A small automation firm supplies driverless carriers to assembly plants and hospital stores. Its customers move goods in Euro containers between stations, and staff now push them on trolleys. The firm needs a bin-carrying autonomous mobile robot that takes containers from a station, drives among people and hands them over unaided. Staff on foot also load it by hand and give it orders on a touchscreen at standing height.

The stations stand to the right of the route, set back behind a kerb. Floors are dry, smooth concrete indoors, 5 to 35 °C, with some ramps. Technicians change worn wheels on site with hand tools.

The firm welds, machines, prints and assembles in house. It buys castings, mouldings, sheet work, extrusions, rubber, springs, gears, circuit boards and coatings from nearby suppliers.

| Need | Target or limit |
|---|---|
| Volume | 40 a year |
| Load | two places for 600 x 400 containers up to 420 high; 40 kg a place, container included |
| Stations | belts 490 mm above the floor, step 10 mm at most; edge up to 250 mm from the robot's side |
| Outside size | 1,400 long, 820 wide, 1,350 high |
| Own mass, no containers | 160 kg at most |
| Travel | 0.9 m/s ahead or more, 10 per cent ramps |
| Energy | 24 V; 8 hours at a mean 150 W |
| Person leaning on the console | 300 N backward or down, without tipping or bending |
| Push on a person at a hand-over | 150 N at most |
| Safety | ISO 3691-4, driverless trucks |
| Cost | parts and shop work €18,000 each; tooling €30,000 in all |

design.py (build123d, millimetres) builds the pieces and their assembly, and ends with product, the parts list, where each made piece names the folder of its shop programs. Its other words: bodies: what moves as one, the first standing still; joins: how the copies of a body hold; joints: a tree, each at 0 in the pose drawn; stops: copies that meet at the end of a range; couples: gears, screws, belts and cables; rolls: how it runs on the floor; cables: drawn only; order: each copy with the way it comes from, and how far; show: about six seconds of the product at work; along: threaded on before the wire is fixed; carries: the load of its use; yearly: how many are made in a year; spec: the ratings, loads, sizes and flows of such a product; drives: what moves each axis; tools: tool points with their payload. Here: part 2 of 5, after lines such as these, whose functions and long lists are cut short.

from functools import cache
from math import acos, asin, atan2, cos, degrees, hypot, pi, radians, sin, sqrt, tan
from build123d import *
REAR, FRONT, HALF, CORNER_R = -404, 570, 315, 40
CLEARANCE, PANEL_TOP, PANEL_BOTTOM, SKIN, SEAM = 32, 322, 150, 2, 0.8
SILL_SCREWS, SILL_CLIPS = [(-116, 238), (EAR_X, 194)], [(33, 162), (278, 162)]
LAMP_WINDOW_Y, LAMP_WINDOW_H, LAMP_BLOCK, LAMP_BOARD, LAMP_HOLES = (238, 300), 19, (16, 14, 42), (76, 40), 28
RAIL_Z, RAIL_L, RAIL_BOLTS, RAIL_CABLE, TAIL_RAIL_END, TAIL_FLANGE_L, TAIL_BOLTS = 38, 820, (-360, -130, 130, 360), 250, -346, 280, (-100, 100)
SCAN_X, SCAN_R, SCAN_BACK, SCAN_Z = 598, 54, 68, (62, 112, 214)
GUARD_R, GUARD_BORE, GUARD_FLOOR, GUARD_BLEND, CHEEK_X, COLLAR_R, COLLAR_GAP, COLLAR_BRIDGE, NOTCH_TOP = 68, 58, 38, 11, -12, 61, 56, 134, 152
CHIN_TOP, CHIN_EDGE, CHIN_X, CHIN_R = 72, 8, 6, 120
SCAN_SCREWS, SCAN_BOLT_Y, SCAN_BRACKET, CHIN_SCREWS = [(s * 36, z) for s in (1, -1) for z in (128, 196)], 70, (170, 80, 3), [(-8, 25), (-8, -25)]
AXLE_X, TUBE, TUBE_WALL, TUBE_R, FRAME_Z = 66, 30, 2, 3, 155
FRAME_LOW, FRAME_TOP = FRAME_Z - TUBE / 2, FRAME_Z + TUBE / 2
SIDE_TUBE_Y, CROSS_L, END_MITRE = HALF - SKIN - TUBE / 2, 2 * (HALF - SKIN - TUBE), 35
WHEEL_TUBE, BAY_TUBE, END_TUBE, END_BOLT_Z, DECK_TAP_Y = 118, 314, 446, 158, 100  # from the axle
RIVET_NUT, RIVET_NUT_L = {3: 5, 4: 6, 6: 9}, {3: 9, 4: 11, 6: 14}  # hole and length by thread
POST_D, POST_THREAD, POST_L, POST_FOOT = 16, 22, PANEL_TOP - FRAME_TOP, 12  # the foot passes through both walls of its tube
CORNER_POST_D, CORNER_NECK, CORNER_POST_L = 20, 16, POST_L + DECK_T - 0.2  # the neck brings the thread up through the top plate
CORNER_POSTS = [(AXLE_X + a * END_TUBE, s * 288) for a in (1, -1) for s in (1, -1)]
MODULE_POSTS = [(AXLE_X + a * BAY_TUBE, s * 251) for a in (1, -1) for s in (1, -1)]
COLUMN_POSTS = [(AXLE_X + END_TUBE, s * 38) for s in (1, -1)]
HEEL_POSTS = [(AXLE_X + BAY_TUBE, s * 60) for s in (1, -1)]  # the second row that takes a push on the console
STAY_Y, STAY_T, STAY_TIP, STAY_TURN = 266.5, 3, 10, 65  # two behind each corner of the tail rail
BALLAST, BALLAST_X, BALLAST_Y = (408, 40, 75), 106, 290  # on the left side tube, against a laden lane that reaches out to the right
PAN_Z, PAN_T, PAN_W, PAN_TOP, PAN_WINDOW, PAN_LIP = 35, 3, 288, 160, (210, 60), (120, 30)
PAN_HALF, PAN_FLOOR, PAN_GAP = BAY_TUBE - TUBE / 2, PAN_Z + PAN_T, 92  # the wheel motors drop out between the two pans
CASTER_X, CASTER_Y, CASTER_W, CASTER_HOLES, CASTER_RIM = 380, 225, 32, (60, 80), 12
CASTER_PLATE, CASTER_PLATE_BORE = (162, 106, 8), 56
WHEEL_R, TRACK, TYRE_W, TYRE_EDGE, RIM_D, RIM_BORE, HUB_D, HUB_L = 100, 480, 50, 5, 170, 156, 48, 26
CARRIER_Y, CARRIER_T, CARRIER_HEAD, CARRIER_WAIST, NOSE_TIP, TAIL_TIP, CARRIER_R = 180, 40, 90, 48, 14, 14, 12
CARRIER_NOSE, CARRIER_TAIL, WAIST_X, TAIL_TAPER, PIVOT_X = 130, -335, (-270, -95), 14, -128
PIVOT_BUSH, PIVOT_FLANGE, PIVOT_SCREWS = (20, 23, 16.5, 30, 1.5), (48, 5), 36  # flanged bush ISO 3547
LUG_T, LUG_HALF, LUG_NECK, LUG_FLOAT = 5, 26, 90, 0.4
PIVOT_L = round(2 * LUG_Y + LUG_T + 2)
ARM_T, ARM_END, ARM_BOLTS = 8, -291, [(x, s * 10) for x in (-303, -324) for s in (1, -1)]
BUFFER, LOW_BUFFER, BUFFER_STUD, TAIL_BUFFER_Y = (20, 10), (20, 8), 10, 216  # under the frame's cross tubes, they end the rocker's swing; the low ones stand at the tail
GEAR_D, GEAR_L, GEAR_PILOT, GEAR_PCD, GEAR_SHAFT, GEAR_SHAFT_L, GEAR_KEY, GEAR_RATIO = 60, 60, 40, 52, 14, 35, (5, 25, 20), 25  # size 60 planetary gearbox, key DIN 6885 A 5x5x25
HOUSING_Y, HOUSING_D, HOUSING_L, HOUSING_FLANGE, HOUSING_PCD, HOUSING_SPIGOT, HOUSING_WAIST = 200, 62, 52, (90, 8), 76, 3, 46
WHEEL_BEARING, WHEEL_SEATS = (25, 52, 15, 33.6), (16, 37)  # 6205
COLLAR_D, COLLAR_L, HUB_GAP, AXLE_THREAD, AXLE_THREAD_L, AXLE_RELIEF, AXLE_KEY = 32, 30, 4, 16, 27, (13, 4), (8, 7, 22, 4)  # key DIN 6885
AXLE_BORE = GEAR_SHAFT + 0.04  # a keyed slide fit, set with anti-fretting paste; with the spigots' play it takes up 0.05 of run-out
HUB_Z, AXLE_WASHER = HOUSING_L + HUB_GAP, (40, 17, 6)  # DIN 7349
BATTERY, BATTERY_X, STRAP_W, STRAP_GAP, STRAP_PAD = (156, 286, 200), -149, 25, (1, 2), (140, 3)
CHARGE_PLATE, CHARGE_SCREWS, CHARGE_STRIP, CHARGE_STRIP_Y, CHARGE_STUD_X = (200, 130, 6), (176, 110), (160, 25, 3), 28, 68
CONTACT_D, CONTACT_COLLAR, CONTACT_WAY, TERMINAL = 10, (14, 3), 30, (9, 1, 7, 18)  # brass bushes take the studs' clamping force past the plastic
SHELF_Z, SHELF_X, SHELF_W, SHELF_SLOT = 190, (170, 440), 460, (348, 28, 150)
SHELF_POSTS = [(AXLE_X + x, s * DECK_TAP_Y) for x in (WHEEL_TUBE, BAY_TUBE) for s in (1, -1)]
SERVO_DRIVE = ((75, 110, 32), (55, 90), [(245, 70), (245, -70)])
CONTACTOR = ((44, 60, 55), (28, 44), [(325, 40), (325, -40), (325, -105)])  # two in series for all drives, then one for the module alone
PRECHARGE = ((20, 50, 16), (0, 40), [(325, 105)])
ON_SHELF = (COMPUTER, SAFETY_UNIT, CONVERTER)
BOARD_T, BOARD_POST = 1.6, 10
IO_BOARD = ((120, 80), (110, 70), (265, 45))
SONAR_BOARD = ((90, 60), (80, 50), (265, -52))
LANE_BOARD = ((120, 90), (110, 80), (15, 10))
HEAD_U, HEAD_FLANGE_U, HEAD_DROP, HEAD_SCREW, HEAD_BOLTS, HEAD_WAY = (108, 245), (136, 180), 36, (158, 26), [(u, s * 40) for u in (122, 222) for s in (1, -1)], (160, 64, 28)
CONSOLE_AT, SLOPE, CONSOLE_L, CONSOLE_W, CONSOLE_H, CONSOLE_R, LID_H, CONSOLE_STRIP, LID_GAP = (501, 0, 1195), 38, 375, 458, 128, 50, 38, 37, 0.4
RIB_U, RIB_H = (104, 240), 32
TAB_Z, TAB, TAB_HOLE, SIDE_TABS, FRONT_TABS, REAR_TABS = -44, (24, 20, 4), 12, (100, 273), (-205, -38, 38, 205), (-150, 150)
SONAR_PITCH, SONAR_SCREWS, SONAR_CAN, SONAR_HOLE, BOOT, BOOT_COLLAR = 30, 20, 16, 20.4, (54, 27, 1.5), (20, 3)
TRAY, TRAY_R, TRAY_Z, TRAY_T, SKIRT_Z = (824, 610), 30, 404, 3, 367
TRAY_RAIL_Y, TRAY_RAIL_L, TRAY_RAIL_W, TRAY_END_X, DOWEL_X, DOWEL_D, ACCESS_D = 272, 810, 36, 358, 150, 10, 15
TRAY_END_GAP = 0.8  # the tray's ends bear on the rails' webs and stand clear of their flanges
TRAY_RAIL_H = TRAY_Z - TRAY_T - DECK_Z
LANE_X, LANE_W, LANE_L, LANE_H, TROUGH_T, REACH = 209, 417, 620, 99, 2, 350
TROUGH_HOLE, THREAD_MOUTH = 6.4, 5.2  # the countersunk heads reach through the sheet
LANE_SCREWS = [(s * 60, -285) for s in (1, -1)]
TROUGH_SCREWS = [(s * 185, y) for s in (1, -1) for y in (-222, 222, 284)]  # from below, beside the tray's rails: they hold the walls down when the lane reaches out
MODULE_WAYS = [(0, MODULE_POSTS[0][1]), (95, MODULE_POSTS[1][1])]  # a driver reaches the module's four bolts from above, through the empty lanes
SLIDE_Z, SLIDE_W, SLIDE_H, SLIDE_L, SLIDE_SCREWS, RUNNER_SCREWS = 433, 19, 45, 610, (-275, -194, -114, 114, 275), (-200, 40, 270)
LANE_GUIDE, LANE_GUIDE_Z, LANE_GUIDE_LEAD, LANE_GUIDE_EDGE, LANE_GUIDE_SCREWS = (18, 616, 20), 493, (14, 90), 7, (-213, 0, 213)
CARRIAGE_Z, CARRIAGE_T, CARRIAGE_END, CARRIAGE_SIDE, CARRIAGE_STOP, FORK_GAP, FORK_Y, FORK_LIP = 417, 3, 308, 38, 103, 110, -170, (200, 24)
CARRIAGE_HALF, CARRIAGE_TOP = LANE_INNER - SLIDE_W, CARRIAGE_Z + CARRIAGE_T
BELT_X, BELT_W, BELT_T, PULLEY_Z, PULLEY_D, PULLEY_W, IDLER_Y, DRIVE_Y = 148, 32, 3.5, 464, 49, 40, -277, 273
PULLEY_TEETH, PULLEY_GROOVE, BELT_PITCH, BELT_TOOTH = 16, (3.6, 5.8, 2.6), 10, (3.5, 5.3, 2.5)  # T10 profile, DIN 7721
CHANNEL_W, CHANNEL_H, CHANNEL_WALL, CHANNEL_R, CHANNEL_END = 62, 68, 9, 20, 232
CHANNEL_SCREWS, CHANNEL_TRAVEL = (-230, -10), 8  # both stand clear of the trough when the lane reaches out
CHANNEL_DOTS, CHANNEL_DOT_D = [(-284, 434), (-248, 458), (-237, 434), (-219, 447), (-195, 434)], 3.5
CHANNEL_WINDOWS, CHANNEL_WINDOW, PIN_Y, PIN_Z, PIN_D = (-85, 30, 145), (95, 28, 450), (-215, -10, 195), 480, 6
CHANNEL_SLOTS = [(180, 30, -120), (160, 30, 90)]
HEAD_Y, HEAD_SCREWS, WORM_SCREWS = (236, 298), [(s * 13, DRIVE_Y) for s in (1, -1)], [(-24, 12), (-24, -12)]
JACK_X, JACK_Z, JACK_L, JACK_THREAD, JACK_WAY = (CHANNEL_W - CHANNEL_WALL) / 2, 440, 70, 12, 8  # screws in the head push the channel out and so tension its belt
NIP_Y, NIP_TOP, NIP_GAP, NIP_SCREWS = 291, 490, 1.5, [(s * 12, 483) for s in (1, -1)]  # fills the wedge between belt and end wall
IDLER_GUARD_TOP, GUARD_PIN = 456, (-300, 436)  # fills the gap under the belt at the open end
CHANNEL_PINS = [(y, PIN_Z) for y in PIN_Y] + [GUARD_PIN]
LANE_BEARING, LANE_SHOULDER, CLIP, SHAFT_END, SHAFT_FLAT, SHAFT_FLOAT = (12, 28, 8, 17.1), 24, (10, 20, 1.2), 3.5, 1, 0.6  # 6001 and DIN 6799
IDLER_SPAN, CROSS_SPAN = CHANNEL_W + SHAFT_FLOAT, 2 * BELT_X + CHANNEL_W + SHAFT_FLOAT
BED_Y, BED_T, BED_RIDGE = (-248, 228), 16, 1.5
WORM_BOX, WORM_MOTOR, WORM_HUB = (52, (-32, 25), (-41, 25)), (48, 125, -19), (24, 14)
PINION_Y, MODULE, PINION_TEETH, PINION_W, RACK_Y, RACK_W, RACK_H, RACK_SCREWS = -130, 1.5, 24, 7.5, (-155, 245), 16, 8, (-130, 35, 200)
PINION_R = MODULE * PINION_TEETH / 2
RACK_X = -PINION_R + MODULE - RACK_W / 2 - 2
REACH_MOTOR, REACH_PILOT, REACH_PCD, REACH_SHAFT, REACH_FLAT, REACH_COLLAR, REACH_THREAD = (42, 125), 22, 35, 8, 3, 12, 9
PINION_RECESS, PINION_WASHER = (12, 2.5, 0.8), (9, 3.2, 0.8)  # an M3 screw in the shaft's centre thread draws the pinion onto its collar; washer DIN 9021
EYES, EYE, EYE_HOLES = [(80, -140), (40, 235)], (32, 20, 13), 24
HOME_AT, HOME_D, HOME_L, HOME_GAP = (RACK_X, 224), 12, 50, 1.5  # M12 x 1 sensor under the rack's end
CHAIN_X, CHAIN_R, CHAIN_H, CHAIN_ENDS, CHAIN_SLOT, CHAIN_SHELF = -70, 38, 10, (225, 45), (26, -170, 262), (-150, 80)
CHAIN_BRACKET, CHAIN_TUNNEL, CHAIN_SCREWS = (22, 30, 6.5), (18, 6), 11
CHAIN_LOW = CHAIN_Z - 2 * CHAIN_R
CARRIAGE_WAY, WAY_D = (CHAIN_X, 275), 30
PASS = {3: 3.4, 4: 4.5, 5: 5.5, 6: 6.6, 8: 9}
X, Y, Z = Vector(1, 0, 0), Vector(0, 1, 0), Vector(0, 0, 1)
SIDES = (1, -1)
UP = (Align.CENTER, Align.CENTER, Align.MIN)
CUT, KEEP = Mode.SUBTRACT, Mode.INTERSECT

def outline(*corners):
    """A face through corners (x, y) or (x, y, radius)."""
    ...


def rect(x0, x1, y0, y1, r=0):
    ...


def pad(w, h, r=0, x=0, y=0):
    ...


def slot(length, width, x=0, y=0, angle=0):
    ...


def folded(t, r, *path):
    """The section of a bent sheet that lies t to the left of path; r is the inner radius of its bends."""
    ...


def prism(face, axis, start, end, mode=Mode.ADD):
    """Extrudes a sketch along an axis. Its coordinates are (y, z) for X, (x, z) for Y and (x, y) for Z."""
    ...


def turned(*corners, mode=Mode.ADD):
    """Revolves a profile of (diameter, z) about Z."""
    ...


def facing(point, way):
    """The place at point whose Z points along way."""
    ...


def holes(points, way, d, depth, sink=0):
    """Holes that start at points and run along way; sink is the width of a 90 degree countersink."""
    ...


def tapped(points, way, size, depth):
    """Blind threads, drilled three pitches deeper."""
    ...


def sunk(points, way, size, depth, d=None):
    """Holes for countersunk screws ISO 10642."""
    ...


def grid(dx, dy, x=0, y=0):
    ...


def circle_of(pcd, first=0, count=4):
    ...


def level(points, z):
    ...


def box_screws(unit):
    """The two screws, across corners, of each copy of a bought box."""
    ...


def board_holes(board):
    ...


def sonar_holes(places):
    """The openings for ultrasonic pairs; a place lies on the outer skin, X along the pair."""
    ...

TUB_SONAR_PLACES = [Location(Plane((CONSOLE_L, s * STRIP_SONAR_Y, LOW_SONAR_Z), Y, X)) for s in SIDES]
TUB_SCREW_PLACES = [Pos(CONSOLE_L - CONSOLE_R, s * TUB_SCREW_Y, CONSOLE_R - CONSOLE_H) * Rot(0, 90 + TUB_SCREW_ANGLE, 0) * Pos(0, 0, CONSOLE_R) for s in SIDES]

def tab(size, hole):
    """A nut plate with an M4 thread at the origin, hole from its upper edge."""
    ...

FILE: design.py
def make_console_tub():
    top, y = -LID_H - LID_GAP, CONSOLE_W / 2 - SKIN
    with BuildPart() as part:
        prism(folded(SKIN, CONSOLE_R - SKIN, (0, top), (0, -CONSOLE_H), (CONSOLE_L, -CONSOLE_H), (CONSOLE_L, top)), Y, -y, y)
        prism(slot(*HEAD_WAY[1:], HEAD_WAY[0]), Z, -CONSOLE_H, SKIN - CONSOLE_H, CUT)
        holes(level(HEAD_BOLTS, -CONSOLE_H), Z, PASS[6], SKIN)
        holes([(CONSOLE_L, v, TAB_Z) for v in FRONT_TABS], -X, PASS[4], SKIN)
        holes([(0, v, TAB_Z) for v in REAR_TABS], X, PASS[4], SKIN)
        with Locations(*TUB_SCREW_PLACES):
            Cylinder(RIVET_NUT[4] / 2, 3 * SKIN, mode=CUT)
        sonar_holes(TUB_SONAR_PLACES)
    return part.part


def make_console_rib():
    """Runs from cheek to cheek, and brings a hand's weight on the console to the column's head."""
    (u0, u1), y = RIB_U, CONSOLE_W / 2 - SKIN
    with BuildPart() as part:
        prism(folded(SKIN, SKIN, (u0, RIB_H), (u0, 0), (u1, 0), (u1, RIB_H)), Y, -y, y)
        prism(slot(*HEAD_WAY[1:], HEAD_WAY[0]), Z, 0, SKIN, CUT)
        holes(level(HEAD_BOLTS, 0), Z, PASS[6], SKIN)
    return part.part


def make_console_cheek():
    top = -LID_H - LID_GAP
    with BuildPart() as part:
        prism(outline((0, top), (0, -CONSOLE_H, CONSOLE_R), (CONSOLE_L, -CONSOLE_H, CONSOLE_R), (CONSOLE_L, top)), Y, -SKIN / 2, SKIN / 2)
        holes([(u, -SKIN / 2, TAB_Z) for u in SIDE_TABS], Y, PASS[4], SKIN)
    return part.part


def make_console_tab():
    return tab(TAB, TAB_HOLE)


def make_sonar_boot():
    """Lies behind the skin, which begins at z = 0; its collars are stretched over the two transducers."""
    w, h, t = BOOT
    with BuildPart() as part:
        prism(pad(w, h, 4), Z, -t, 0)
        with GridLocations(SONAR_PITCH, 1, 2, 1):
            Cylinder(BOOT_COLLAR[0] / 2, BOOT_COLLAR[1], align=UP)
        holes([(s * SONAR_PITCH / 2, 0, -t) for s in SIDES], Z, 0.9 * SONAR_CAN, t + BOOT_COLLAR[1])
        holes([(0, s * SONAR_SCREWS / 2, -t) for s in SIDES], Z, PASS[3], t)
    return part.part


# Frame

def square_tube(axis, length):
    prism(pad(TUBE, TUBE, TUBE_R), axis, -length / 2, length / 2)
    prism(pad(TUBE - 2 * TUBE_WALL, TUBE - 2 * TUBE_WALL, TUBE_R - TUBE_WALL), axis, -length / 2, length / 2, CUT)


def make_side_tube():
    with BuildPart() as part:
        square_tube(X, 2 * END_TUBE - TUBE)
        holes([(x, 0, -TUBE / 2) for x in RAIL_BOLTS], Z, RIVET_NUT[6], TUBE_WALL)
        holes([(s * (x - AXLE_X), TUBE / 2, z - FRAME_Z) for x, z in SILL_CLIPS for s in SIDES], -Y, RIVET_NUT[3], TUBE_WALL)
    return part.part


def make_cross_tube():
    with BuildPart() as part:
        square_tube(Y, CROSS_L)
        holes([(0, y, TUBE / 2) for _, y in MODULE_POSTS[:2] + HEEL_POSTS], -Z, POST_FOOT, TUBE)
        holes([(0, s * DECK_TAP_Y, TUBE / 2) for s in SIDES], -Z, RIVET_NUT[4], TUBE_WALL)
    return part.part


END_L = 2 * (HALF - SKIN) - TUBE * tan(radians(END_MITRE))


def make_end_tube():
    """Runs past the side tubes, so that the corner posts stand on it; its ends are cut back inside the panels' corners."""
    with BuildPart() as part:
        square_tube(Y, 2 * HALF)
        for s in SIDES:
            split(bisect_by=Plane((0, s * END_L / 2, 0), z_dir=(-tan(radians(END_MITRE)), -s, 0)))
        holes([(0, y, TUBE / 2) for _, y in CORNER_POSTS[:2] + COLUMN_POSTS], -Z, POST_FOOT, TUBE)
        holes([(0, y, -TUBE / 2) for y in TAIL_BOLTS], Z, RIVET_NUT[6], TUBE_WALL)
        holes([(TUBE / 2, s * SCAN_BOLT_Y, END_BOLT_Z - FRAME_Z) for s in SIDES], -X, RIVET_NUT[6], TUBE_WALL)
    return part.part


def post_foot(d):
    foot = POST_FOOT - 0.06
    return [(0, -TUBE), (foot - 2, -TUBE), (foot, 1 - TUBE), (foot, 0), (d, 0)]


# The posts are welded at both walls while a drilled jig plate holds their heads.
def make_post():
    with BuildPart() as part:
        turned(*post_foot(POST_D), (POST_D, POST_L - 1), (POST_D - 2, POST_L), (0, POST_L))
        tapped([(0, 0, POST_L)], -Z, 8, POST_THREAD)
    return part.part


def make_corner_post():
    with BuildPart() as part:
        turned(*post_foot(CORNER_POST_D), (CORNER_POST_D, POST_L), (CORNER_NECK, POST_L), (CORNER_NECK, CORNER_POST_L - 1), (CORNER_NECK - 2, CORNER_POST_L), (0, CORNER_POST_L))
        tapped([(0, 0, CORNER_POST_L)], -Z, 8, POST_THREAD)
    return part.part


def make_pivot_lug():
    """Spans from one cross tube to the next, and its step bears on the underside of the front one; X counts from the axle."""
    x0, x1, front, low = TUBE / 2 - BAY_TUBE, -WHEEL_TUBE - TUBE / 2, PIVOT_X + LUG_HALF, WHEEL_R - LUG_HALF
    with BuildPart() as part:
        prism(outline((x0, FRAME_TOP), (x0, FRAME_LOW), (PIVOT_X - LUG_NECK, FRAME_LOW, 12), (PIVOT_X - LUG_HALF, low, 12), (front, low, 12), (front, FRAME_LOW), (x1, FRAME_LOW, LUG_T / 2), (x1, FRAME_TOP)),
              Y, -LUG_T / 2, LUG_T / 2)
        holes([(PIVOT_X, -LUG_T / 2, WHEEL_R)], Y, PIVOT_BUSH[0], LUG_T)
        holes([(PIVOT_X, -LUG_T / 2, WHEEL_R + s * PIVOT_SCREWS / 2) for s in SIDES], Y, 5, LUG_T)
    return part.part


def make_caster_plate():
    w, h, t = CASTER_PLATE
    with BuildPart() as part:
        prism(pad(w, h, 6), Z, 0, t)
        holes([(0, 0, 0)], Z, CASTER_PLATE_BORE, t)
        holes(level(grid(*CASTER_HOLES), 0), Z, 8, t)
    return part.part


FLOOR_SCREWS = [p for unit in (SERVO_DRIVE, CONTACTOR, PRECHARGE) for p in box_screws(unit)]
CHARGE_STUDS = grid(2 * CHARGE_STUD_X, 2 * CHARGE_STRIP_Y, AXLE_X)


def pan_window():
    return pad(*PAN_WINDOW, 10, 0, (PAN_FLOOR + FRAME_LOW) / 2 + 8)


def make_floor_pan():
    """As it lies before the axle, under the drives; turned about, it lies behind the axle and its lips hold the battery."""
    x0, x1, lip, lip_x = AXLE_X + PAN_GAP / 2, AXLE_X + PAN_HALF, PAN_W / 2 + 3 * PAN_T, 2 * AXLE_X - BATTERY_X
    with BuildPart() as part:
        prism(folded(PAN_T, PAN_T, (x0, PAN_Z), (x1, PAN_Z), (x1, PAN_TOP)), Y, -PAN_W / 2, PAN_W / 2)
        prism(folded(PAN_T, PAN_T, (-lip, PAN_Z + PAN_LIP[1]), (-lip, PAN_Z), (lip, PAN_Z), (lip, PAN_Z + PAN_LIP[1])), X, lip_x - PAN_LIP[0] / 2, lip_x + PAN_LIP[0] / 2)
        prism(pan_window(), X, x1 - PAN_T, x1, CUT)
        holes(level(FLOOR_SCREWS, PAN_Z), Z, PASS[4], PAN_T)
        holes(level(grid(*CHARGE_SCREWS, AXLE_X)[:2], PAN_Z), Z, CLINCH[4][0], PAN_T)
        holes(level(CHARGE_STUDS[:2], PAN_Z), Z, CONTACT_WAY, PAN_T)
    return part.part


def make_bumper_stay():
    back, low = REAR + SKIN + 0.5, RAIL_Z + 6
    with BuildPart() as part:
        prism(outline((back, FRAME_LOW, 2), (back, low, 2), (back + STAY_TIP, low, 4), (AXLE_X - END_TUBE + TUBE / 2, FRAME_LOW)), Y, -STAY_T / 2, STAY_T / 2)
    return part.part


def make_ballast():
    length, w, high = BALLAST
    with BuildPart() as part:
        prism(pad(length, w), Z, 0, high)
    return part.part


def make_bulkhead():
    with BuildPart() as part:
        prism(rect(-PAN_W / 2, PAN_W / 2, PAN_FLOOR, PAN_TOP, 2), X, -PAN_T / 2, PAN_T / 2)
        prism(pan_window(), X, -PAN_T, PAN_T, CUT)
    return part.part


# Drive unit

def ring(d, bore, length, edge=0):
    """A plain ring from z = 0 up, with its outer edges broken by edge."""
    with BuildPart() as part:
        if edge:
            turned((bore, 0), (d - 2 * edge, 0), (d, edge), (d, length - edge), (d - 2 * edge, length), (bore, length))
        else:
            turned((bore, 0), (d, 0), (d, length), (bore, length))
    return part.part


def carrier_outline():
    """Alike above and below the axle, so that one piece serves both sides."""
    head, waist, nose, tail, (w0, w1) = CARRIER_HEAD / 2, CARRIER_WAIST / 2, NOSE_TIP / 2, TAIL_TIP / 2, WAIST_X
    half = [(CARRIER_NOSE, nose), (2 * head, nose, CARRIER_R), (head, head, CARRIER_R), (-head, head, CARRIER_R), (w1, waist, CARRIER_R), (w0, waist, CARRIER_R), (w0 - TAIL_TAPER, tail, CARRIER_R), (CARRIER_TAIL, tail)]
    return outline(*half, *[(x, -z, *r) for x, z, *r in half[::-1]])


def make_wheel_carrier():
    t, seat = CARRIER_T, PIVOT_BUSH[1]
    with BuildPart() as part:
        prism(carrier_outline(), Y, -t / 2, t / 2)
        holes([(0, -t / 2, 0)], Y, GEAR_D + 1, t / 2)
        holes([(0, t / 2, 0)], -Y, HOUSING_D, t / 4, HOUSING_D + 1)
        holes([(0, 0, 0)], Y, GEAR_PILOT + 0.02, t / 2)
        holes([(x, 0, z) for x, z in circle_of(GEAR_PCD)], Y, PASS[5], t / 4)
        tapped([(x, t / 2, z) for x, z in circle_of(HOUSING_PCD, 45)], -Y, 6, 14)
        for s in SIDES:
            holes([(PIVOT_X, s * t / 2, 0)], Y * -s, seat - 0.03, t / 2, seat + 1)
        holes(level(ARM_BOLTS, TAIL_TIP / 2), -Z, 8, TAIL_TIP)
        holes([(WHEEL_TUBE, 0, NOSE_TIP / 2)], -Z, 6, NOSE_TIP)
    return part.part


def make_caster_arm():
    """Lies on the carrier's tail, either way up; X counts from the axle and Y from the robot's middle."""
    (dx, dy), inner, outer = (d / 2 + CASTER_RIM for d in CASTER_HOLES), CARRIER_Y - CARRIER_T / 2, CARRIER_Y + CARRIER_T / 2
    back = -CASTER_X - dx
    with BuildPart() as part:
        prism(outline((back, inner, 6), (ARM_END, inner, 6), (ARM_END, outer, 6), (dx - CASTER_X, CASTER_Y + dy, 6), (back, CASTER_Y + dy, 6)), Z, -ARM_T / 2, ARM_T / 2)
        holes([(-CASTER_X, CASTER_Y, -ARM_T / 2)], Z, CASTER_PLATE_BORE, ARM_T)
        holes(level(grid(*CASTER_HOLES, -CASTER_X, CASTER_Y), -ARM_T / 2), Z, 8, ARM_T)
        holes([(x, CARRIER_Y + y, -ARM_T / 2) for x, y in ARM_BOLTS], Z, PASS[8], ARM_T)
        holes([(-BAY_TUBE, TAIL_BUFFER_Y, -ARM_T / 2)], Z, 6, ARM_T)
    return part.part


def make_pivot_pin():
    d, (flange, t) = PIVOT_BUSH[0] - 0.02, PIVOT_FLANGE
    with BuildPart() as part:
        turned((0, -PIVOT_L), (d - 2, -PIVOT_L), (d, 1 - PIVOT_L), (d, 0), (flange, 0), (flange, t), (0, t))
        holes([(s * PIVOT_SCREWS / 2, 0, 0) for s in SIDES], Z, PASS[5], t)
    return part.part


def make_bearing_housing():
    """Two M6 jacking threads draw it off the gearbox's shaft with its bearings and axle, which lays the gearbox's screws bare."""
    (flange, t), seat, width, spigot = HOUSING_FLANGE, WHEEL_BEARING[1] - 0.02, WHEEL_BEARING[2], HOUSING_D - 0.04
    with BuildPart() as part:
        turned((seat + 2, -HOUSING_SPIGOT), (spigot - 1, -HOUSING_SPIGOT), (spigot, 0.5 - HOUSING_SPIGOT), (spigot, 0), (flange, 0), (flange, t), (HOUSING_D, t),
               (HOUSING_D, HOUSING_L - 0.5), (HOUSING_D - 1, HOUSING_L), (seat + 1, HOUSING_L), (seat, HOUSING_L - 0.5), (seat, WHEEL_SEATS[1]), (HOUSING_WAIST, WHEEL_SEATS[1]),
               (HOUSING_WAIST, WHEEL_SEATS[0] + width), (seat, WHEEL_SEATS[0] + width), (seat, WHEEL_SEATS[0]), (seat + 1, WHEEL_SEATS[0] - 1), (seat + 1, 0.5 - HOUSING_SPIGOT))
        holes(level(circle_of(HOUSING_PCD, 45), 0), Z, PASS[6], t)
        holes(level(circle_of(HOUSING_PCD, 0, 2), 0), Z, 6, t)
    return part.part


def make_bearing_spacer():
    return ring(COLLAR_D, WHEEL_BEARING[0] + 0.2, WHEEL_SEATS[1] - WHEEL_SEATS[0] - WHEEL_BEARING[2], 0.3)


def make_hub_spacer():
    return ring(COLLAR_D, WHEEL_BEARING[0] + 0.2, HUB_GAP, 0.3)


AXLE_START, AXLE_SHOULDER, AXLE_KEY_Z = WHEEL_SEATS[0] - COLLAR_L, HUB_Z + HUB_L - 1, HUB_Z + HUB_L / 2 - 1
AXLE_END, AXLE_BORE_L = AXLE_SHOULDER + AXLE_THREAD_L, 32


def make_axle():
    d, (relief, wide), (key, _, length, deep) = WHEEL_BEARING[0], AXLE_RELIEF, AXLE_KEY
    with BuildPart() as part:
        turned((GEAR_SHAFT + 1, AXLE_START), (COLLAR_D, AXLE_START), (COLLAR_D, WHEEL_SEATS[0]), (d + 0.01, WHEEL_SEATS[0]), (d + 0.01, HOUSING_L), (d - 0.02, HOUSING_L + 1), (d - 0.02, AXLE_SHOULDER - 0.5),
               (d - 1, AXLE_SHOULDER), (relief, AXLE_SHOULDER), (relief, AXLE_SHOULDER + wide), (AXLE_THREAD, AXLE_SHOULDER + wide), (AXLE_THREAD, AXLE_END - 1.5), (AXLE_THREAD - 3, AXLE_END),
               (2.9, AXLE_END), (0, AXLE_END - 2.5), (0, AXLE_START + AXLE_BORE_L), (AXLE_BORE, AXLE_START + AXLE_BORE_L), (AXLE_BORE, AXLE_START + 0.5))
        prism(slot(length, key, 0, AXLE_KEY_Z, 90), Y, d / 2 - deep, d, CUT)
        prism(slot(2 * (COLLAR_L - 2), GEAR_KEY[0] + 0.02, 0, AXLE_START, 90), Y, 0, COLLAR_D, CUT)
    return part.part


RIM_Z = TRACK / 2 - TYRE_W / 2 - HOUSING_Y


def make_wheel():
    d, (key, high, _, deep), out = WHEEL_BEARING[0], AXLE_KEY, RIM_Z + TYRE_W
    with BuildPart() as part:
        turned((RIM_BORE, RIM_Z), (RIM_D, RIM_Z), (RIM_D, out), (HUB_D, out, 3), (HUB_D, HUB_Z + HUB_L - 0.5), (HUB_D - 1, HUB_Z + HUB_L), (d, HUB_Z + HUB_L), (d, HUB_Z + 0.5), (d + 1, HUB_Z), (RIM_BORE, HUB_Z, 3))
        prism(rect(-key / 2, key / 2, 0, d / 2 - deep + high + 0.3), Z, HUB_Z, HUB_Z + HUB_L, CUT)
    return part.part


def make_tyre():
    with BuildPart() as part:
        turned((RIM_D, RIM_Z), (2 * WHEEL_R, RIM_Z, TYRE_EDGE), (2 * WHEEL_R, RIM_Z + TYRE_W, TYRE_EDGE), (RIM_D, RIM_Z + TYRE_W))
    return part.part


# Electrics

def make_battery_strap():
    x, top, (rear, front) = BATTERY[0] / 2 + STRAP_GAP[0], PAN_FLOOR + BATTERY[2] + STRAP_GAP[1], (AXLE_X - t - BATTERY_X for t in (BAY_TUBE, WHEEL_TUBE))
    with BuildPart() as part:
        prism(folded(SKIN, SKIN, (rear - 10, FRAME_TOP), (-x, FRAME_TOP), (-x, top), (x, top), (x, FRAME_TOP), (front + 10, FRAME_TOP)), Y, -STRAP_W / 2, STRAP_W / 2)
        holes([(rear, 0, FRAME_TOP), (front, 0, FRAME_TOP)], Z, PASS[4], SKIN)
    return part.part


def make_charging_plate():
    w, h, t = CHARGE_PLATE
    with BuildPart() as part:
        prism(pad(w, h, 8), Z, 0, t)
        sunk(level(grid(*CHARGE_SCREWS), t), -Z, 4, t)
        holes(level(grid(2 * CHARGE_STUD_X, 2 * CHARGE_STRIP_Y), t), -Z, CONTACT_D, t)
    return part.part


def make_contact_bush():
    """Stands on the strip, and carries the current up to the cable's terminal."""
    (collar, high), t, d = CONTACT_COLLAR, CHARGE_PLATE[2], CONTACT_D - 0.1
    with BuildPart() as part:
        turned((PASS[4], 0), (d - 0.6, 0), (d, 0.3), (d, t), (collar, t), (collar, t + high), (PASS[4], t + high))
    return part.part


def make_charging_strip():
    w, h, t = CHARGE_STRIP
    with BuildPart() as part:
        prism(pad(w, h, 5), Z, 0, t)
        sunk([(s * CHARGE_STUD_X, 0, t) for s in SIDES], -Z, 4, t, 4.8)
    return part.part


def make_electronics_plate():
    """Open toward the posts in front, so that it slides back and lifts out through the top plate."""
    (x, w, h), (heel_x, heel_y), room = SHELF_SLOT, HEEL_POSTS[0], POST_D / 2 + 3
    with BuildPart() as part:
        prism(rect(*SHELF_X, -SHELF_W / 2, SHELF_W / 2, 8), Z, 0, SKIN)
        prism(slot(h, w, x, 0, 90), Z, 0, SKIN, CUT)
        prism(rect(heel_x - room, SHELF_X[1] + room, -heel_y - room, heel_y + room, 6), Z, 0, SKIN, CUT)
        holes(level(SHELF_POSTS + [p for unit in ON_SHELF for p in box_screws(unit)], 0), Z, PASS[4], SKIN)
        holes(level(board_holes(IO_BOARD) + board_holes(SONAR_BOARD), 0), Z, STANDOFF_D, SKIN)
    return part.part


def make_scanner_bracket():
    w, foot, t = SCAN_BRACKET
    back, shoulder = -SCAN_BACK - t, FRAME_LOW - 25
    with BuildPart() as part:
        prism(folded(t, t, (back, shoulder), (back, GUARD_FLOOR), (CHIN_X - 2, GUARD_FLOOR)), Y, -foot / 2, foot / 2)
        prism(rect(-w / 2, w / 2, shoulder, SCAN_Z[2], 6), X, back, back + t)
        holes([(back, y, z) for y, z in SCAN_SCREWS], X, PASS[5], t)
        for s in SIDES:
            prism(slot(PASS[6] + 4, PASS[6], s * SCAN_BOLT_Y, END_BOLT_Z, 90), X, back, back + t, CUT)
        holes(level(CHIN_SCREWS, GUARD_FLOOR), Z, CLINCH[4][0], t)
    return part.part


def bare_board(size, points):
    with BuildPart() as part:
        prism(pad(*size), Z, 0, BOARD_T)
        holes(level(points, 0), Z, 3.2, BOARD_T)
    return part.part


LAMP_BOARD_HOLES = [(7 - LAMP_BOARD[0] / 2, s * LAMP_HOLES / 2) for s in SIDES]


def make_io_board():
    return bare_board(IO_BOARD[0], grid(*IO_BOARD[1]))


def make_sonar_board():
    return bare_board(SONAR_BOARD[0], grid(*SONAR_BOARD[1]))


def make_lane_board():
    return bare_board(LANE_BOARD[0], grid(*LANE_BOARD[1]))


def make_lamp_board():
    return bare_board(LAMP_BOARD, LAMP_BOARD_HOLES)


# Tray

def in_lanes(points):
    return [(s * LANE_X + x, y) for s in SIDES for x, y in points]


def chain_slot(x=0, end=CHAIN_SLOT[2]):
    w, start, _ = CHAIN_SLOT
    return rect(x + CHAIN_X - w / 2, x + CHAIN_X + w / 2, start, end, 8)


def chain_screws(end):
    """Of the bracket that begins at one end of the chain."""
    return [(CHAIN_X + s * CHAIN_SCREWS / 2, end + CHAIN_BRACKET[1] / 2) for s in SIDES]

def make_tray_plate():
    with BuildPart() as part:
        prism(pad(*TRAY, TRAY_R), Z, -TRAY_T, 0)
        holes(level(in_lanes([(0, PINION_Y)]), 0), -Z, REACH_MOTOR[0] + 18, TRAY_T)
        for s in SIDES:
            prism(chain_slot(s * LANE_X, CHAIN_ENDS[1] + CHAIN_H), Z, -TRAY_T, 0, CUT)
        holes(level(in_lanes(MODULE_WAYS), 0), -Z, ACCESS_D, TRAY_T)
        holes(level(in_lanes([HOME_AT]), 0), -Z, HOME_D, TRAY_T)
        holes(level(in_lanes(LANE_SCREWS), 0), -Z, CLINCH[6][0], TRAY_T)
        holes(level(in_lanes(TROUGH_SCREWS), 0), -Z, PASS[6], TRAY_T)
        holes(level(in_lanes(board_holes(LANE_BOARD)), 0), -Z, STANDOFF_D, TRAY_T)
    return part.part


def make_tray_skirt():
    x, y = TRAY[0] / 2, TRAY[1] / 2
    with BuildPart() as part:
        prism(folded(SKIN, TRAY_R - SKIN, (x, 0.2), (x, y), (-x, y), (-x, 0.2)), Z, SKIRT_Z, TRAY_Z - TRAY_T)
    return part.part


def tray_channel(bolts):
    """A rail on the left of the tray, with a way for the driver over each bolt."""
    tip = TRAY_RAIL_Y - TRAY_RAIL_W
    prism(folded(TRAY_T, TRAY_T + 1, (tip, 0), (TRAY_RAIL_Y, 0), (TRAY_RAIL_Y, TRAY_RAIL_H), (tip, TRAY_RAIL_H)), X, -TRAY_RAIL_L / 2, TRAY_RAIL_L / 2)
    holes(level(bolts, 0), Z, PASS[8], TRAY_T)
    holes(level(bolts, TRAY_RAIL_H), -Z, ACCESS_D, TRAY_T)


def make_tray_rail():
    """The left rail; it alone takes the dowels, so the module seats one way round only."""
    y = MODULE_POSTS[0][1]
    with BuildPart() as part:
        tray_channel(in_lanes(MODULE_WAYS[:1]))
        holes([(DOWEL_X, y, 0)], Z, DOWEL_D + 0.25, TRAY_T)
        prism(slot(DOWEL_D + 5, DOWEL_D + 0.25, -DOWEL_X, y), Z, 0, TRAY_T, CUT)
    return part.part


def make_right_tray_rail():
    with BuildPart() as part:
        tray_channel([(-x, -y) for x, y in in_lanes(MODULE_WAYS[1:])])
    return part.part


def make_chain_shelf():
    web, low = CHAIN_X + CHAIN_SLOT[0] / 2 + 2 * SKIN, CHAIN_LOW - CHAIN_BRACKET[2] - SKIN
    with BuildPart() as part:
        prism(folded(SKIN, SKIN, (CHAIN_X - CHAIN_SLOT[0] / 2, low), (web, low), (web, TRAY_Z - TRAY_T)), Y, *CHAIN_SHELF)
        holes(level(chain_screws(CHAIN_ENDS[1]), low), Z, PASS[3], SKIN)
    return part.part


def make_tray_end():
    tip, web, t = TRAY_RAIL_Y - TRAY_RAIL_W - TRAY_END_GAP, TRAY_RAIL_Y - TRAY_T, TRAY_T + TRAY_END_GAP
    half = [(tip, 0.5), (tip, t), (web, t, 6), (web, TRAY_RAIL_H - t, 6), (tip, TRAY_RAIL_H - t), (tip, TRAY_RAIL_H)]
    with BuildPart() as part:
        prism(outline(*half, *[(-c[0], *c[1:]) for c in half[::-1]]), X, -SKIN / 2, SKIN / 2)
    return part.part


# Lane

def make_trough():
    x = LANE_W / 2
    with BuildPart() as part:
        prism(folded(TROUGH_T, TROUGH_T, (-x, LANE_H), (-x, 0), (x, 0), (x, LANE_H)), Y, -LANE_L / 2, LANE_L / 2)
        for s in SIDES:
            sunk([(s * x, y, SLIDE_Z - TRAY_Z) for y in SLIDE_SCREWS] + [(s * x, y, LANE_GUIDE_Z - TRAY_Z) for y in LANE_GUIDE_SCREWS], X * -s, 4, TROUGH_T, TROUGH_HOLE)
        sunk([(u, PINION_Y + v, TROUGH_T) for u, v in circle_of(REACH_PCD, 45)], -Z, 4, TROUGH_T, TROUGH_HOLE)
        holes([(0, PINION_Y, 0)], Z, REACH_PILOT + 0.2, TROUGH_T)
        prism(chain_slot(), Z, 0, TROUGH_T, CUT)
        holes(level(MODULE_WAYS, 0), Z, ACCESS_D, TROUGH_T)
        holes([(*HOME_AT, 0)], Z, HOME_D + 2, TROUGH_T)
        holes(level(LANE_SCREWS, 0), Z, PASS[6], TROUGH_T)
        holes(level(TROUGH_SCREWS, 0), Z, CLINCH[6][0], TROUGH_T)
    return part.part


def guide_outline(back=0):
    (w, length, _), (step, lead) = LANE_GUIDE, LANE_GUIDE_LEAD
    y = length / 2
    return outline((back, -y), (back, y), (step - w, y), (-w, y - lead, 40), (-w, lead - y, 40), (step - w, -y))


def make_lane_guide():
    """Its long ramps lead in a bin that the belts bring, its chamfer one that is set down by hand."""
    w, length, h = LANE_GUIDE
    with BuildPart() as part:
        prism(guide_outline(w), Z, -h / 2, h / 2)
        chamfer([e for e in part.edges().group_by(Axis.Z)[-1] if e.center().X < 0], LANE_GUIDE_EDGE)
        split(bisect_by=Plane.YZ, keep=Keep.BOTTOM)
        holes([(0, y, 0) for y in LANE_GUIDE_SCREWS], -X, 4, w, THREAD_MOUTH)
    return part.part


def at_belts(points):
    return [(s * BELT_X + x, v) for s in SIDES for x, v in points]


JACKS, HEAD_CLAMPS, CHANNEL_CLAMPS = at_belts([(s * JACK_X, JACK_Z) for s in SIDES]), at_belts(HEAD_SCREWS), at_belts([(0, y) for y in CHANNEL_SCREWS])
EYE_SCREWS = [(x + s * EYE_HOLES / 2, y) for x, y in EYES for s in SIDES]


def make_carriage():
    x, t, end, (lip_w, lip_h) = CARRIAGE_HALF, CARRIAGE_T, CARRIAGE_END, FORK_LIP
    side_end, stop_half = end - 4 * t, x - 2 * t - 0.5
    with BuildPart() as part:
        prism(folded(t, t, (-x, CARRIAGE_SIDE), (-x, 0), (x, 0), (x, CARRIAGE_SIDE)), Y, -end, side_end)
        prism(folded(t, t, (side_end, 0), (end, 0), (end, CARRIAGE_STOP)), X, -stop_half, stop_half)
        prism(rect(-FORK_GAP, FORK_GAP, -end - 10, FORK_Y + 3 * t, 4), Z, 0, t, CUT)
        prism(folded(t, t, (FORK_Y, lip_h), (FORK_Y, 0), (FORK_Y + 3 * t, 0)), X, -lip_w / 2, lip_w / 2)
        prism(pad(lip_w, CARRIAGE_STOP - 50, 10, 0, CARRIAGE_STOP / 2), Y, end - t, end, CUT)
        holes([(-x, y, SLIDE_Z + 3 - CARRIAGE_Z) for y in RUNNER_SCREWS], X, PASS[4], 2 * x)
        holes([(u, end, z - CARRIAGE_Z) for u, z in JACKS], -Y, JACK_WAY, t)
        holes([(u, end, z - CARRIAGE_Z) for u, z in at_belts(NIP_SCREWS)], -Y, PASS[3], t)
        holes(level(HEAD_CLAMPS, 0), Z, PASS[6], t)
        for u, y in CHANNEL_CLAMPS:
            prism(slot(PASS[6] + CHANNEL_TRAVEL, PASS[6], u, y, 90), Z, 0, t, CUT)
        holes(level(chain_screws(CHAIN_ENDS[0]), 0), Z, PASS[3], t)
        holes([(RACK_X, y, 0) for y in RACK_SCREWS], Z, PASS[4], t)
        holes(level(EYE_SCREWS, 0), Z, 3, t)
        holes(level(MODULE_WAYS[:1], 0), Z, ACCESS_D, t)
        holes([(*CARRIAGE_WAY, 0)], Z, WAY_D, t)
    return part.part


def channel(start, end):
    """A length of the belt channel, standing on z = 0."""
    prism(rect(-CHANNEL_W / 2, CHANNEL_W / 2, 0, CHANNEL_H), Y, start, end)
    prism(rect(CHANNEL_WALL - CHANNEL_W / 2, CHANNEL_W / 2 - CHANNEL_WALL, CHANNEL_WALL, CHANNEL_H), Y, start, end, CUT)


def bearing_seats(y):
    z = PULLEY_Z - CARRIAGE_TOP
    holes([(-CHANNEL_W / 2, y, z)], X, LANE_SHOULDER, CHANNEL_W)
    for s in SIDES:
        holes([(s * CHANNEL_W / 2, y, z)], X * -s, LANE_BEARING[1] - 0.02, LANE_BEARING[2], LANE_BEARING[1] + 0.8)


def channel_windows():
    length, h, z = CHANNEL_WINDOW
    return [slot(length, h, y, z - CARRIAGE_TOP) for y in CHANNEL_WINDOWS]


def make_belt_channel():
    with BuildPart() as part:
        channel(-CARRIAGE_END, CHANNEL_END)
        fillet(part.edges().filter_by(Axis.X).group_by(Axis.Y)[0].group_by(Axis.Z)[-1], CHANNEL_R)
        bearing_seats(IDLER_Y)
        for window in channel_windows():
            prism(window, X, -CHANNEL_W, CHANNEL_W, CUT)
        holes([(-CHANNEL_W / 2, y, z - CARRIAGE_TOP) for y, z in CHANNEL_PINS], X, PIN_D - 0.02, CHANNEL_W)
        holes([(-CHANNEL_W / 2, y, z - CARRIAGE_TOP) for y, z in CHANNEL_DOTS], X, CHANNEL_DOT_D, CHANNEL_W)
        for length, width, y in CHANNEL_SLOTS:
            prism(slot(length, width, 0, y, 90), Z, 0, CHANNEL_WALL, CUT)
        holes([(0, y, 0) for y in CHANNEL_SCREWS], Z, 6, CHANNEL_WALL)
    return part.part


def make_drive_head():
    with BuildPart() as part:
        channel(*HEAD_Y)
        bearing_seats(DRIVE_Y)
        holes(level(HEAD_SCREWS, 0), Z, 6, CHANNEL_WALL)
        holes([(-CHANNEL_W / 2, DRIVE_Y + y, PULLEY_Z + z - CARRIAGE_TOP) for y, z in WORM_SCREWS], X, 4, CHANNEL_W)
        holes([(s * JACK_X, HEAD_Y[0], JACK_Z - CARRIAGE_TOP) for s in SIDES], Y, 4, JACK_THREAD)
        holes([(s * JACK_X, HEAD_Y[0] + JACK_THREAD, JACK_Z - CARRIAGE_TOP) for s in SIDES], Y, PASS[4], HEAD_Y[1] - HEAD_Y[0])
    return part.part


BED_W = CHANNEL_W - 2 * CHANNEL_WALL - 0.8


def make_nip_guard():
    wall = CARRIAGE_END - CARRIAGE_T
    with BuildPart() as part:
        prism(rect(NIP_Y, wall, PULLEY_Z, NIP_TOP), X, -BED_W / 2, BED_W / 2)
        holes([(-BED_W / 2, DRIVE_Y, PULLEY_Z)], X, PULLEY_D + 2 * (BELT_T + NIP_GAP), BED_W)
        holes([(x, wall, z) for x, z in NIP_SCREWS], -Y, 2.3, 7.5)
    return part.part


def make_idler_guard():
    """Stands on the channel's floor at the open end, where the belt runs back under its idler."""
    with BuildPart() as part:
        prism(rect(-CARRIAGE_END, IDLER_Y, CARRIAGE_TOP + CHANNEL_WALL, IDLER_GUARD_TOP), X, -BED_W / 2, BED_W / 2)
        holes([(-BED_W / 2, IDLER_Y, PULLEY_Z)], X, PULLEY_D + 2 * (BELT_T + NIP_GAP), BED_W)
        holes([(-BED_W / 2, *GUARD_PIN)], X, PIN_D + 0.2, BED_W)
    return part.part


def make_slide_strip():
    """The belt's teeth slide in its groove; its sloped ends lead them in."""
    (y0, y1), high = BED_Y, BED_T + BED_RIDGE
    with BuildPart() as part:
        prism(outline((y0, -BED_T), (y1, -BED_T), (y1 - high, BED_RIDGE), (y0 + high, BED_RIDGE)), X, -BED_W / 2, BED_W / 2)
        prism(rect(-BELT_W / 2 - 0.5, BELT_W / 2 + 0.5, -BELT_TOOTH[2], BED_RIDGE), Y, *BED_Y, CUT)
        holes([(-BED_W / 2, y, PIN_Z - PULLEY_Z - PULLEY_D / 2) for y in PIN_Y], X, PIN_D + 0.2, BED_W)
    return part.part


IDLER_D = PULLEY_D - 2 * BELT_TOOTH[2]


def make_idler():
    """The belt's teeth run on its waist, between two flanges."""
    half = [(IDLER_D, BELT_W / 2 + 0.5), (PULLEY_D, BELT_W / 2 + 0.5), (PULLEY_D, PULLEY_W / 2 - 0.5), (PULLEY_D - 1, PULLEY_W / 2), (LANE_BEARING[0] + 0.02, PULLEY_W / 2)]
    with BuildPart() as part:
        turned(*[(d, -z) for d, z in half[::-1]], *half)
        holes([(0, PULLEY_D / 2, 0)], -Y, 5, PULLEY_D / 2)
    return part.part


def pulley_outline():
    """The corners of the toothed bar, with a groove on +Y."""
    (floor, mouth, deep), r, corners = PULLEY_GROOVE, PULLEY_D / 2, []
    lip = sqrt(r * r - mouth * mouth / 4)
    for k in range(PULLEY_TEETH):
        a = 360 * k / PULLEY_TEETH
        corners += [Vector(x, y).rotate(Axis.Z, a) for x, y in ((mouth / 2, lip), (floor / 2, r - deep), (-floor / 2, r - deep), (-mouth / 2, lip))]
        corners.append(Vector(0, r).rotate(Axis.Z, a + 180 / PULLEY_TEETH))
    return [(p.X, p.Y) for p in corners]


def make_drive_pulley():
    with BuildPart() as part:
        prism(outline(*pulley_outline()), Z, -PULLEY_W / 2, PULLEY_W / 2)
        holes([(0, 0, -PULLEY_W / 2)], Z, LANE_BEARING[0] + 0.02, PULLEY_W)
        holes([(0, PULLEY_D / 2, 0)], -Y, 5, PULLEY_D / 2)
    return part.part


WORM_X = BELT_X - CHANNEL_W / 2
WORM_HUB_X = WORM_X - WORM_BOX[0] - WORM_HUB[1] / 2
FLAT_L = 14


def lane_shaft(span, flats):
    """A 12 mm shaft with a clip groove on each side of span, and flats for set screws."""
    d, (groove, _, clip), end = LANE_BEARING[0] - 0.01, CLIP, span / 2 + SHAFT_END
    half = [(d, span / 2), (groove, span / 2), (groove, span / 2 + clip + 0.05), (d, span / 2 + clip + 0.05), (d, end - 0.5), (d - 1, end), (0, end)]
    with BuildPart() as part:
        revolve(Plane.YZ * outline(*[(a / 2, -z) for a, z in half[::-1]], *[(a / 2, z) for a, z in half]), Axis.Z)
        for z in flats:
            prism(rect(-d, d, LANE_BEARING[0] / 2 - SHAFT_FLAT, d), Z, z - FLAT_L / 2, z + FLAT_L / 2, CUT)
    return part.part


def make_idler_axle():
    return lane_shaft(IDLER_SPAN, [0])


def make_cross_shaft():
    return lane_shaft(CROSS_SPAN, [-BELT_X, WORM_HUB_X, BELT_X])


BACKLASH = 0.1


def pinion_bore():
    r = REACH_SHAFT / 2 + 0.03
    a = acos((REACH_FLAT + 0.02) / r)
    return [(r * cos(t), r * sin(t)) for t in (a + (2 * pi - 2 * a) * k / 24 for k in range(25))]


def make_pinion():
    base, tip, root = PINION_R * cos(radians(20)), PINION_R + MODULE, PINION_R - 1.25 * MODULE
    involute = lambda r: tan(acos(min(base / r, 1))) - acos(min(base / r, 1))
    half = lambda r: (pi * MODULE / 2 - BACKLASH) / (2 * PINION_R) + involute(PINION_R) - involute(r)
    polar = lambda r, a: (r * cos(a), r * sin(a))
    radii, step = [base + (tip - base) * k / 4 for k in range(5)], 2 * pi / PINION_TEETH
    d, deep, corner = PINION_RECESS
    with BuildPart() as part:
        with BuildSketch():
            with BuildLine():
                for a in (k * step for k in range(PINION_TEETH)):
                    for s in SIDES:
                        Line(polar(root, a + s * half(base)), polar(base, a + s * half(base)))
                        Spline(*[polar(r, a + s * half(r)) for r in radii])
                    ThreePointArc(polar(tip, a - half(tip)), polar(tip, a), polar(tip, a + half(tip)))
                    ThreePointArc(polar(root, a + half(base)), polar(root, a + step / 2), polar(root, a + step - half(base)))
            make_face()
            add(outline(*pinion_bore()), mode=CUT)
        extrude(amount=PINION_W)
        turned((0, PINION_W), (d, PINION_W), (d, PINION_W - deep, corner), (0, PINION_W - deep), mode=CUT)
    return part.part


RACK_GAPS = [PINION_Y + k * pi * MODULE for k in range(-4, 79)]


def make_rack():
    tips, flank, gap = MODULE - PINION_R, tan(radians(20)), pi * MODULE / 4 + BACKLASH / 2
    teeth = [(x - PINION_R, y + s * (gap + x * flank)) for y in RACK_GAPS for x, s in ((MODULE, -1), (-1.25 * MODULE, -1), (-1.25 * MODULE, 1), (MODULE, 1))]
    with BuildPart() as part:
        prism(outline((tips - RACK_W, RACK_Y[0]), (tips, RACK_Y[0]), *teeth, (tips, RACK_Y[1]), (tips - RACK_W, RACK_Y[1])), Z, -RACK_H, 0)
        holes([(RACK_X, y, 0) for y in RACK_SCREWS], -Z, 4, RACK_H)
    return part.part


# Standard parts

HEADS = {"ISO4762": {3: (5.5, 3, 2.5), 4: (7, 4, 3), 5: (8.5, 5, 4), 6: (10, 6, 5), 8: (13, 8, 6)},
         "ISO7380": {3: (5.7, 1.65, 2), 4: (7.6, 2.2, 2.5), 5: (9.5, 2.75, 3), 6: (10.5, 3.3, 4), 8: (14, 4.4, 5)},
         "ISO10642": {3: (6.72, 0, 2), 4: (8.96, 0, 2.5), 5: (11.2, 0, 3), 8: (17.92, 0, 5)}}
NUTS = {4: (7, 3.2, 5), 16: (24, 14.8, 19.6)}
CLINCH = {3: (4.2, 6.3, 1.5), 4: (5.4, 7.9, 2), 5: (6.4, 8.7, 2), 6: (8.7, 11, 4)}
STANDOFF_D, WASHER = 4.2, (12, 6.4, 1.6)


@cache
def make_screw(name):
    norm, size = name.split()
    d, length = map(float, size.lstrip("M").split("x"))
    with BuildPart() as part:
        if norm == "TAPPING":
            turned((0, -length), (0.6, -length), (d, 0.8 * d - length), (d, 0), (5.5, 0), (5.5, 1.4), (3.6, 2.4), (0, 2.4))
            return part.part
        shank = [(0, -length), (0.77 * d, -length), (d, 0.12 * d - length)]
        head, top, key = (d, 0, d / 2) if norm == "ISO4026" else HEADS[norm][d]
        if norm == "ISO7380":
            turned(*shank, (d, 0), (head, 0), (head, 0.15 * top), (0.9 * head, 0.4 * top), (0.45 * head, top), (0, top))
        elif norm == "ISO4762":
            turned(*shank, (d, 0), (head, 0), (head, 0.9 * top), (0.9 * head, top), (0, top))
        elif norm == "ISO10642":
            turned(*shank, (d, (d - head) / 2), (head, 0), (0, 0))
        else:
            turned(*shank, (d, 0), (0, 0))
        with BuildSketch(Plane.XY.offset(top)):
            RegularPolygon(key / 2, 6, major_radius=False)
        extrude(amount=-0.4 * d, mode=CUT)
    return part.part


def hexagon(across, z0, z1):
    prism(outline(*circle_of(across / cos(pi / 6), 0, 6)), Z, z0, z1)


@cache
def make_locknut(d):
    across, high, top = NUTS[d]
    with BuildPart() as part:
        hexagon(across, 0, high)
        turned((d, high), (0.94 * across, high), (0.8 * across, top), (d, top))
        holes([(0, 0, 0)], Z, d, top)
    return part.part


@cache
def make_clinch_nut(d):
    shank, body, high = CLINCH[d]
    with BuildPart() as part:
        turned((d, -0.9), (shank, -0.9), (shank, 0), (body, 0), (body, high), (d, high))
    return part.part


def make_rivet_nut(d):
    return ring(RIVET_NUT[d], d, RIVET_NUT_L[d])


def make_insert(d):
    with BuildPart() as part:
        turned((d, -8), (d + 1, -8), (d + 1, 0), (d, 0))
    return part.part


def make_grommet(hole, bore, t):
    with BuildPart() as part:
        turned((bore, -2), (hole - 0.5, -2), (hole + 1.2, 0), (hole, 0), (hole, t), (hole + 4, t), (hole + 4, t + 1.5), (bore, t + 1.5))
    return part.part


def make_oval_grommet(length, width, t):
    with BuildPart() as part:
        for lip, z0, z1 in ((1, -1.5, 0), (0, 0, t), (4, t, t + 1.5)):
            prism(slot(length + lip, width + lip), Z, z0, z1)
        prism(slot(length - 3, width - 3), Z, -1.5, t + 1.5, CUT)
    return part.part


def make_chain_bracket():
    """About the chain's middle line, with its screwed face up."""
    (w, length, high), (wide, tall) = CHAIN_BRACKET, CHAIN_TUNNEL
    with BuildPart() as part:
        prism(rect(-w / 2, w / 2, -CHAIN_H / 2, high, 1), Y, -length / 2, length / 2)
        prism(pad(wide, tall), Y, -length / 2, length / 2, CUT)
        holes([(s * CHAIN_SCREWS / 2, 0, 0) for s in SIDES], Z, 3, high)
    return part.part


def make_pivot_bush():
    bore, d, length, flange, t = PIVOT_BUSH
    with BuildPart() as part:
        turned((bore + 0.03, t), (flange, t), (flange, 0), (d, 0), (d, t + 0.6 - length), (d - 0.8, t - length), (bore + 0.03, t - length))
    return part.part


def make_buffer(size):
    d, high = size
    with BuildPart() as part:
        turned((0, -BUFFER_STUD), (6, -BUFFER_STUD), (6, 0), (d, 0), (d, high), (0, high))
    return part.part


def make_terminal():
    """An angled ring terminal, with its barrel toward -X."""
    d, t, barrel, high = TERMINAL
    with BuildPart() as part:
        prism(slot(2 * d, d, -d / 2), Z, 0, t)
        with Locations((-d, 0, 0)):
            Cylinder(barrel / 2, high, align=UP)
        holes([(0, 0, 0)], Z, 4.3, t)
    return part.part


def make_battery_pad():
    """Drawn at its free thickness; the strap squeezes it by a third."""
    length, t = STRAP_PAD
    with BuildPart() as part:
        prism(pad(length, STRAP_W), Z, -t, 0)
    return part.part


def make_ring_nut(d):
    with BuildPart() as part:
        hexagon(d + 5, 0, 4)
        holes([(0, 0, 0)], Z, d, 4)
    return part.part


def make_pin(d, length):
    with BuildPart() as part:
        turned((0, 0), (0.8 * d, 0), (d, 0.1 * d), (d, length - 0.1 * d), (0.8 * d, length), (0, length))
    return part.part


def make_clip():
    groove, d, t = CLIP
    with BuildPart() as part:
        add(ring(d, groove, t))
        prism(rect(0, d, -0.42 * groove, 0.42 * groove), Z, 0, t, CUT)
    return part.part


def make_inner_ring(bearing):
    return ring(bearing[3], bearing[0], bearing[2])


def make_outer_ring(bearing):
    return ring(bearing[1], bearing[3] + 0.1, bearing[2], 0.3)


def make_key():
    w, h, length, _ = AXLE_KEY
    with BuildPart() as part:
        prism(slot(length, w, 0, 0, 90), Y, 0, h)
    return part.part


def make_shelf_post():
    high = SHELF_Z - FRAME_TOP
    with BuildPart() as part:
        hexagon(8, 0, high)
        turned((0, -6), (4, -6), (4, 0), (0, 0))
        holes([(0, 0, high)], -Z, 4, 10)
    return part.part


# Bought units

def make_caster_mount(caster):
    top = caster[2]
    with BuildPart() as part:
        prism(pad(*[d + 2 * CASTER_RIM for d in CASTER_HOLES], 10), Z, top - 4, top)
        turned((0, top - 26), (24, top - 26), (24, top - 23), (14, top - 23), (14, top - 12), (70, top - 12), (70, top - 4), (0, top - 4))
        holes(level(grid(*CASTER_HOLES), top), -Z, PASS[8], 4)
    return part.part


def make_caster_fork(caster):
    (d, trail, top), inner = caster, CASTER_W / 2 + 3
    with BuildPart() as part:
        turned((14.1, top - 22.9), (68, top - 22.9), (68, top - 12.05), (14.1, top - 12.05))
        for s in SIDES:
            prism(outline((24, top - 20), (-26, top - 20), (-trail - 16, d / 2 - 12, 10), (10 - trail, d / 2 - 12, 10)), Y, s * inner, s * (inner + 3))
        with Locations(facing((-trail, 0, d / 2), Y)):
            Cylinder(6, 2 * inner + 10)
    return part.part
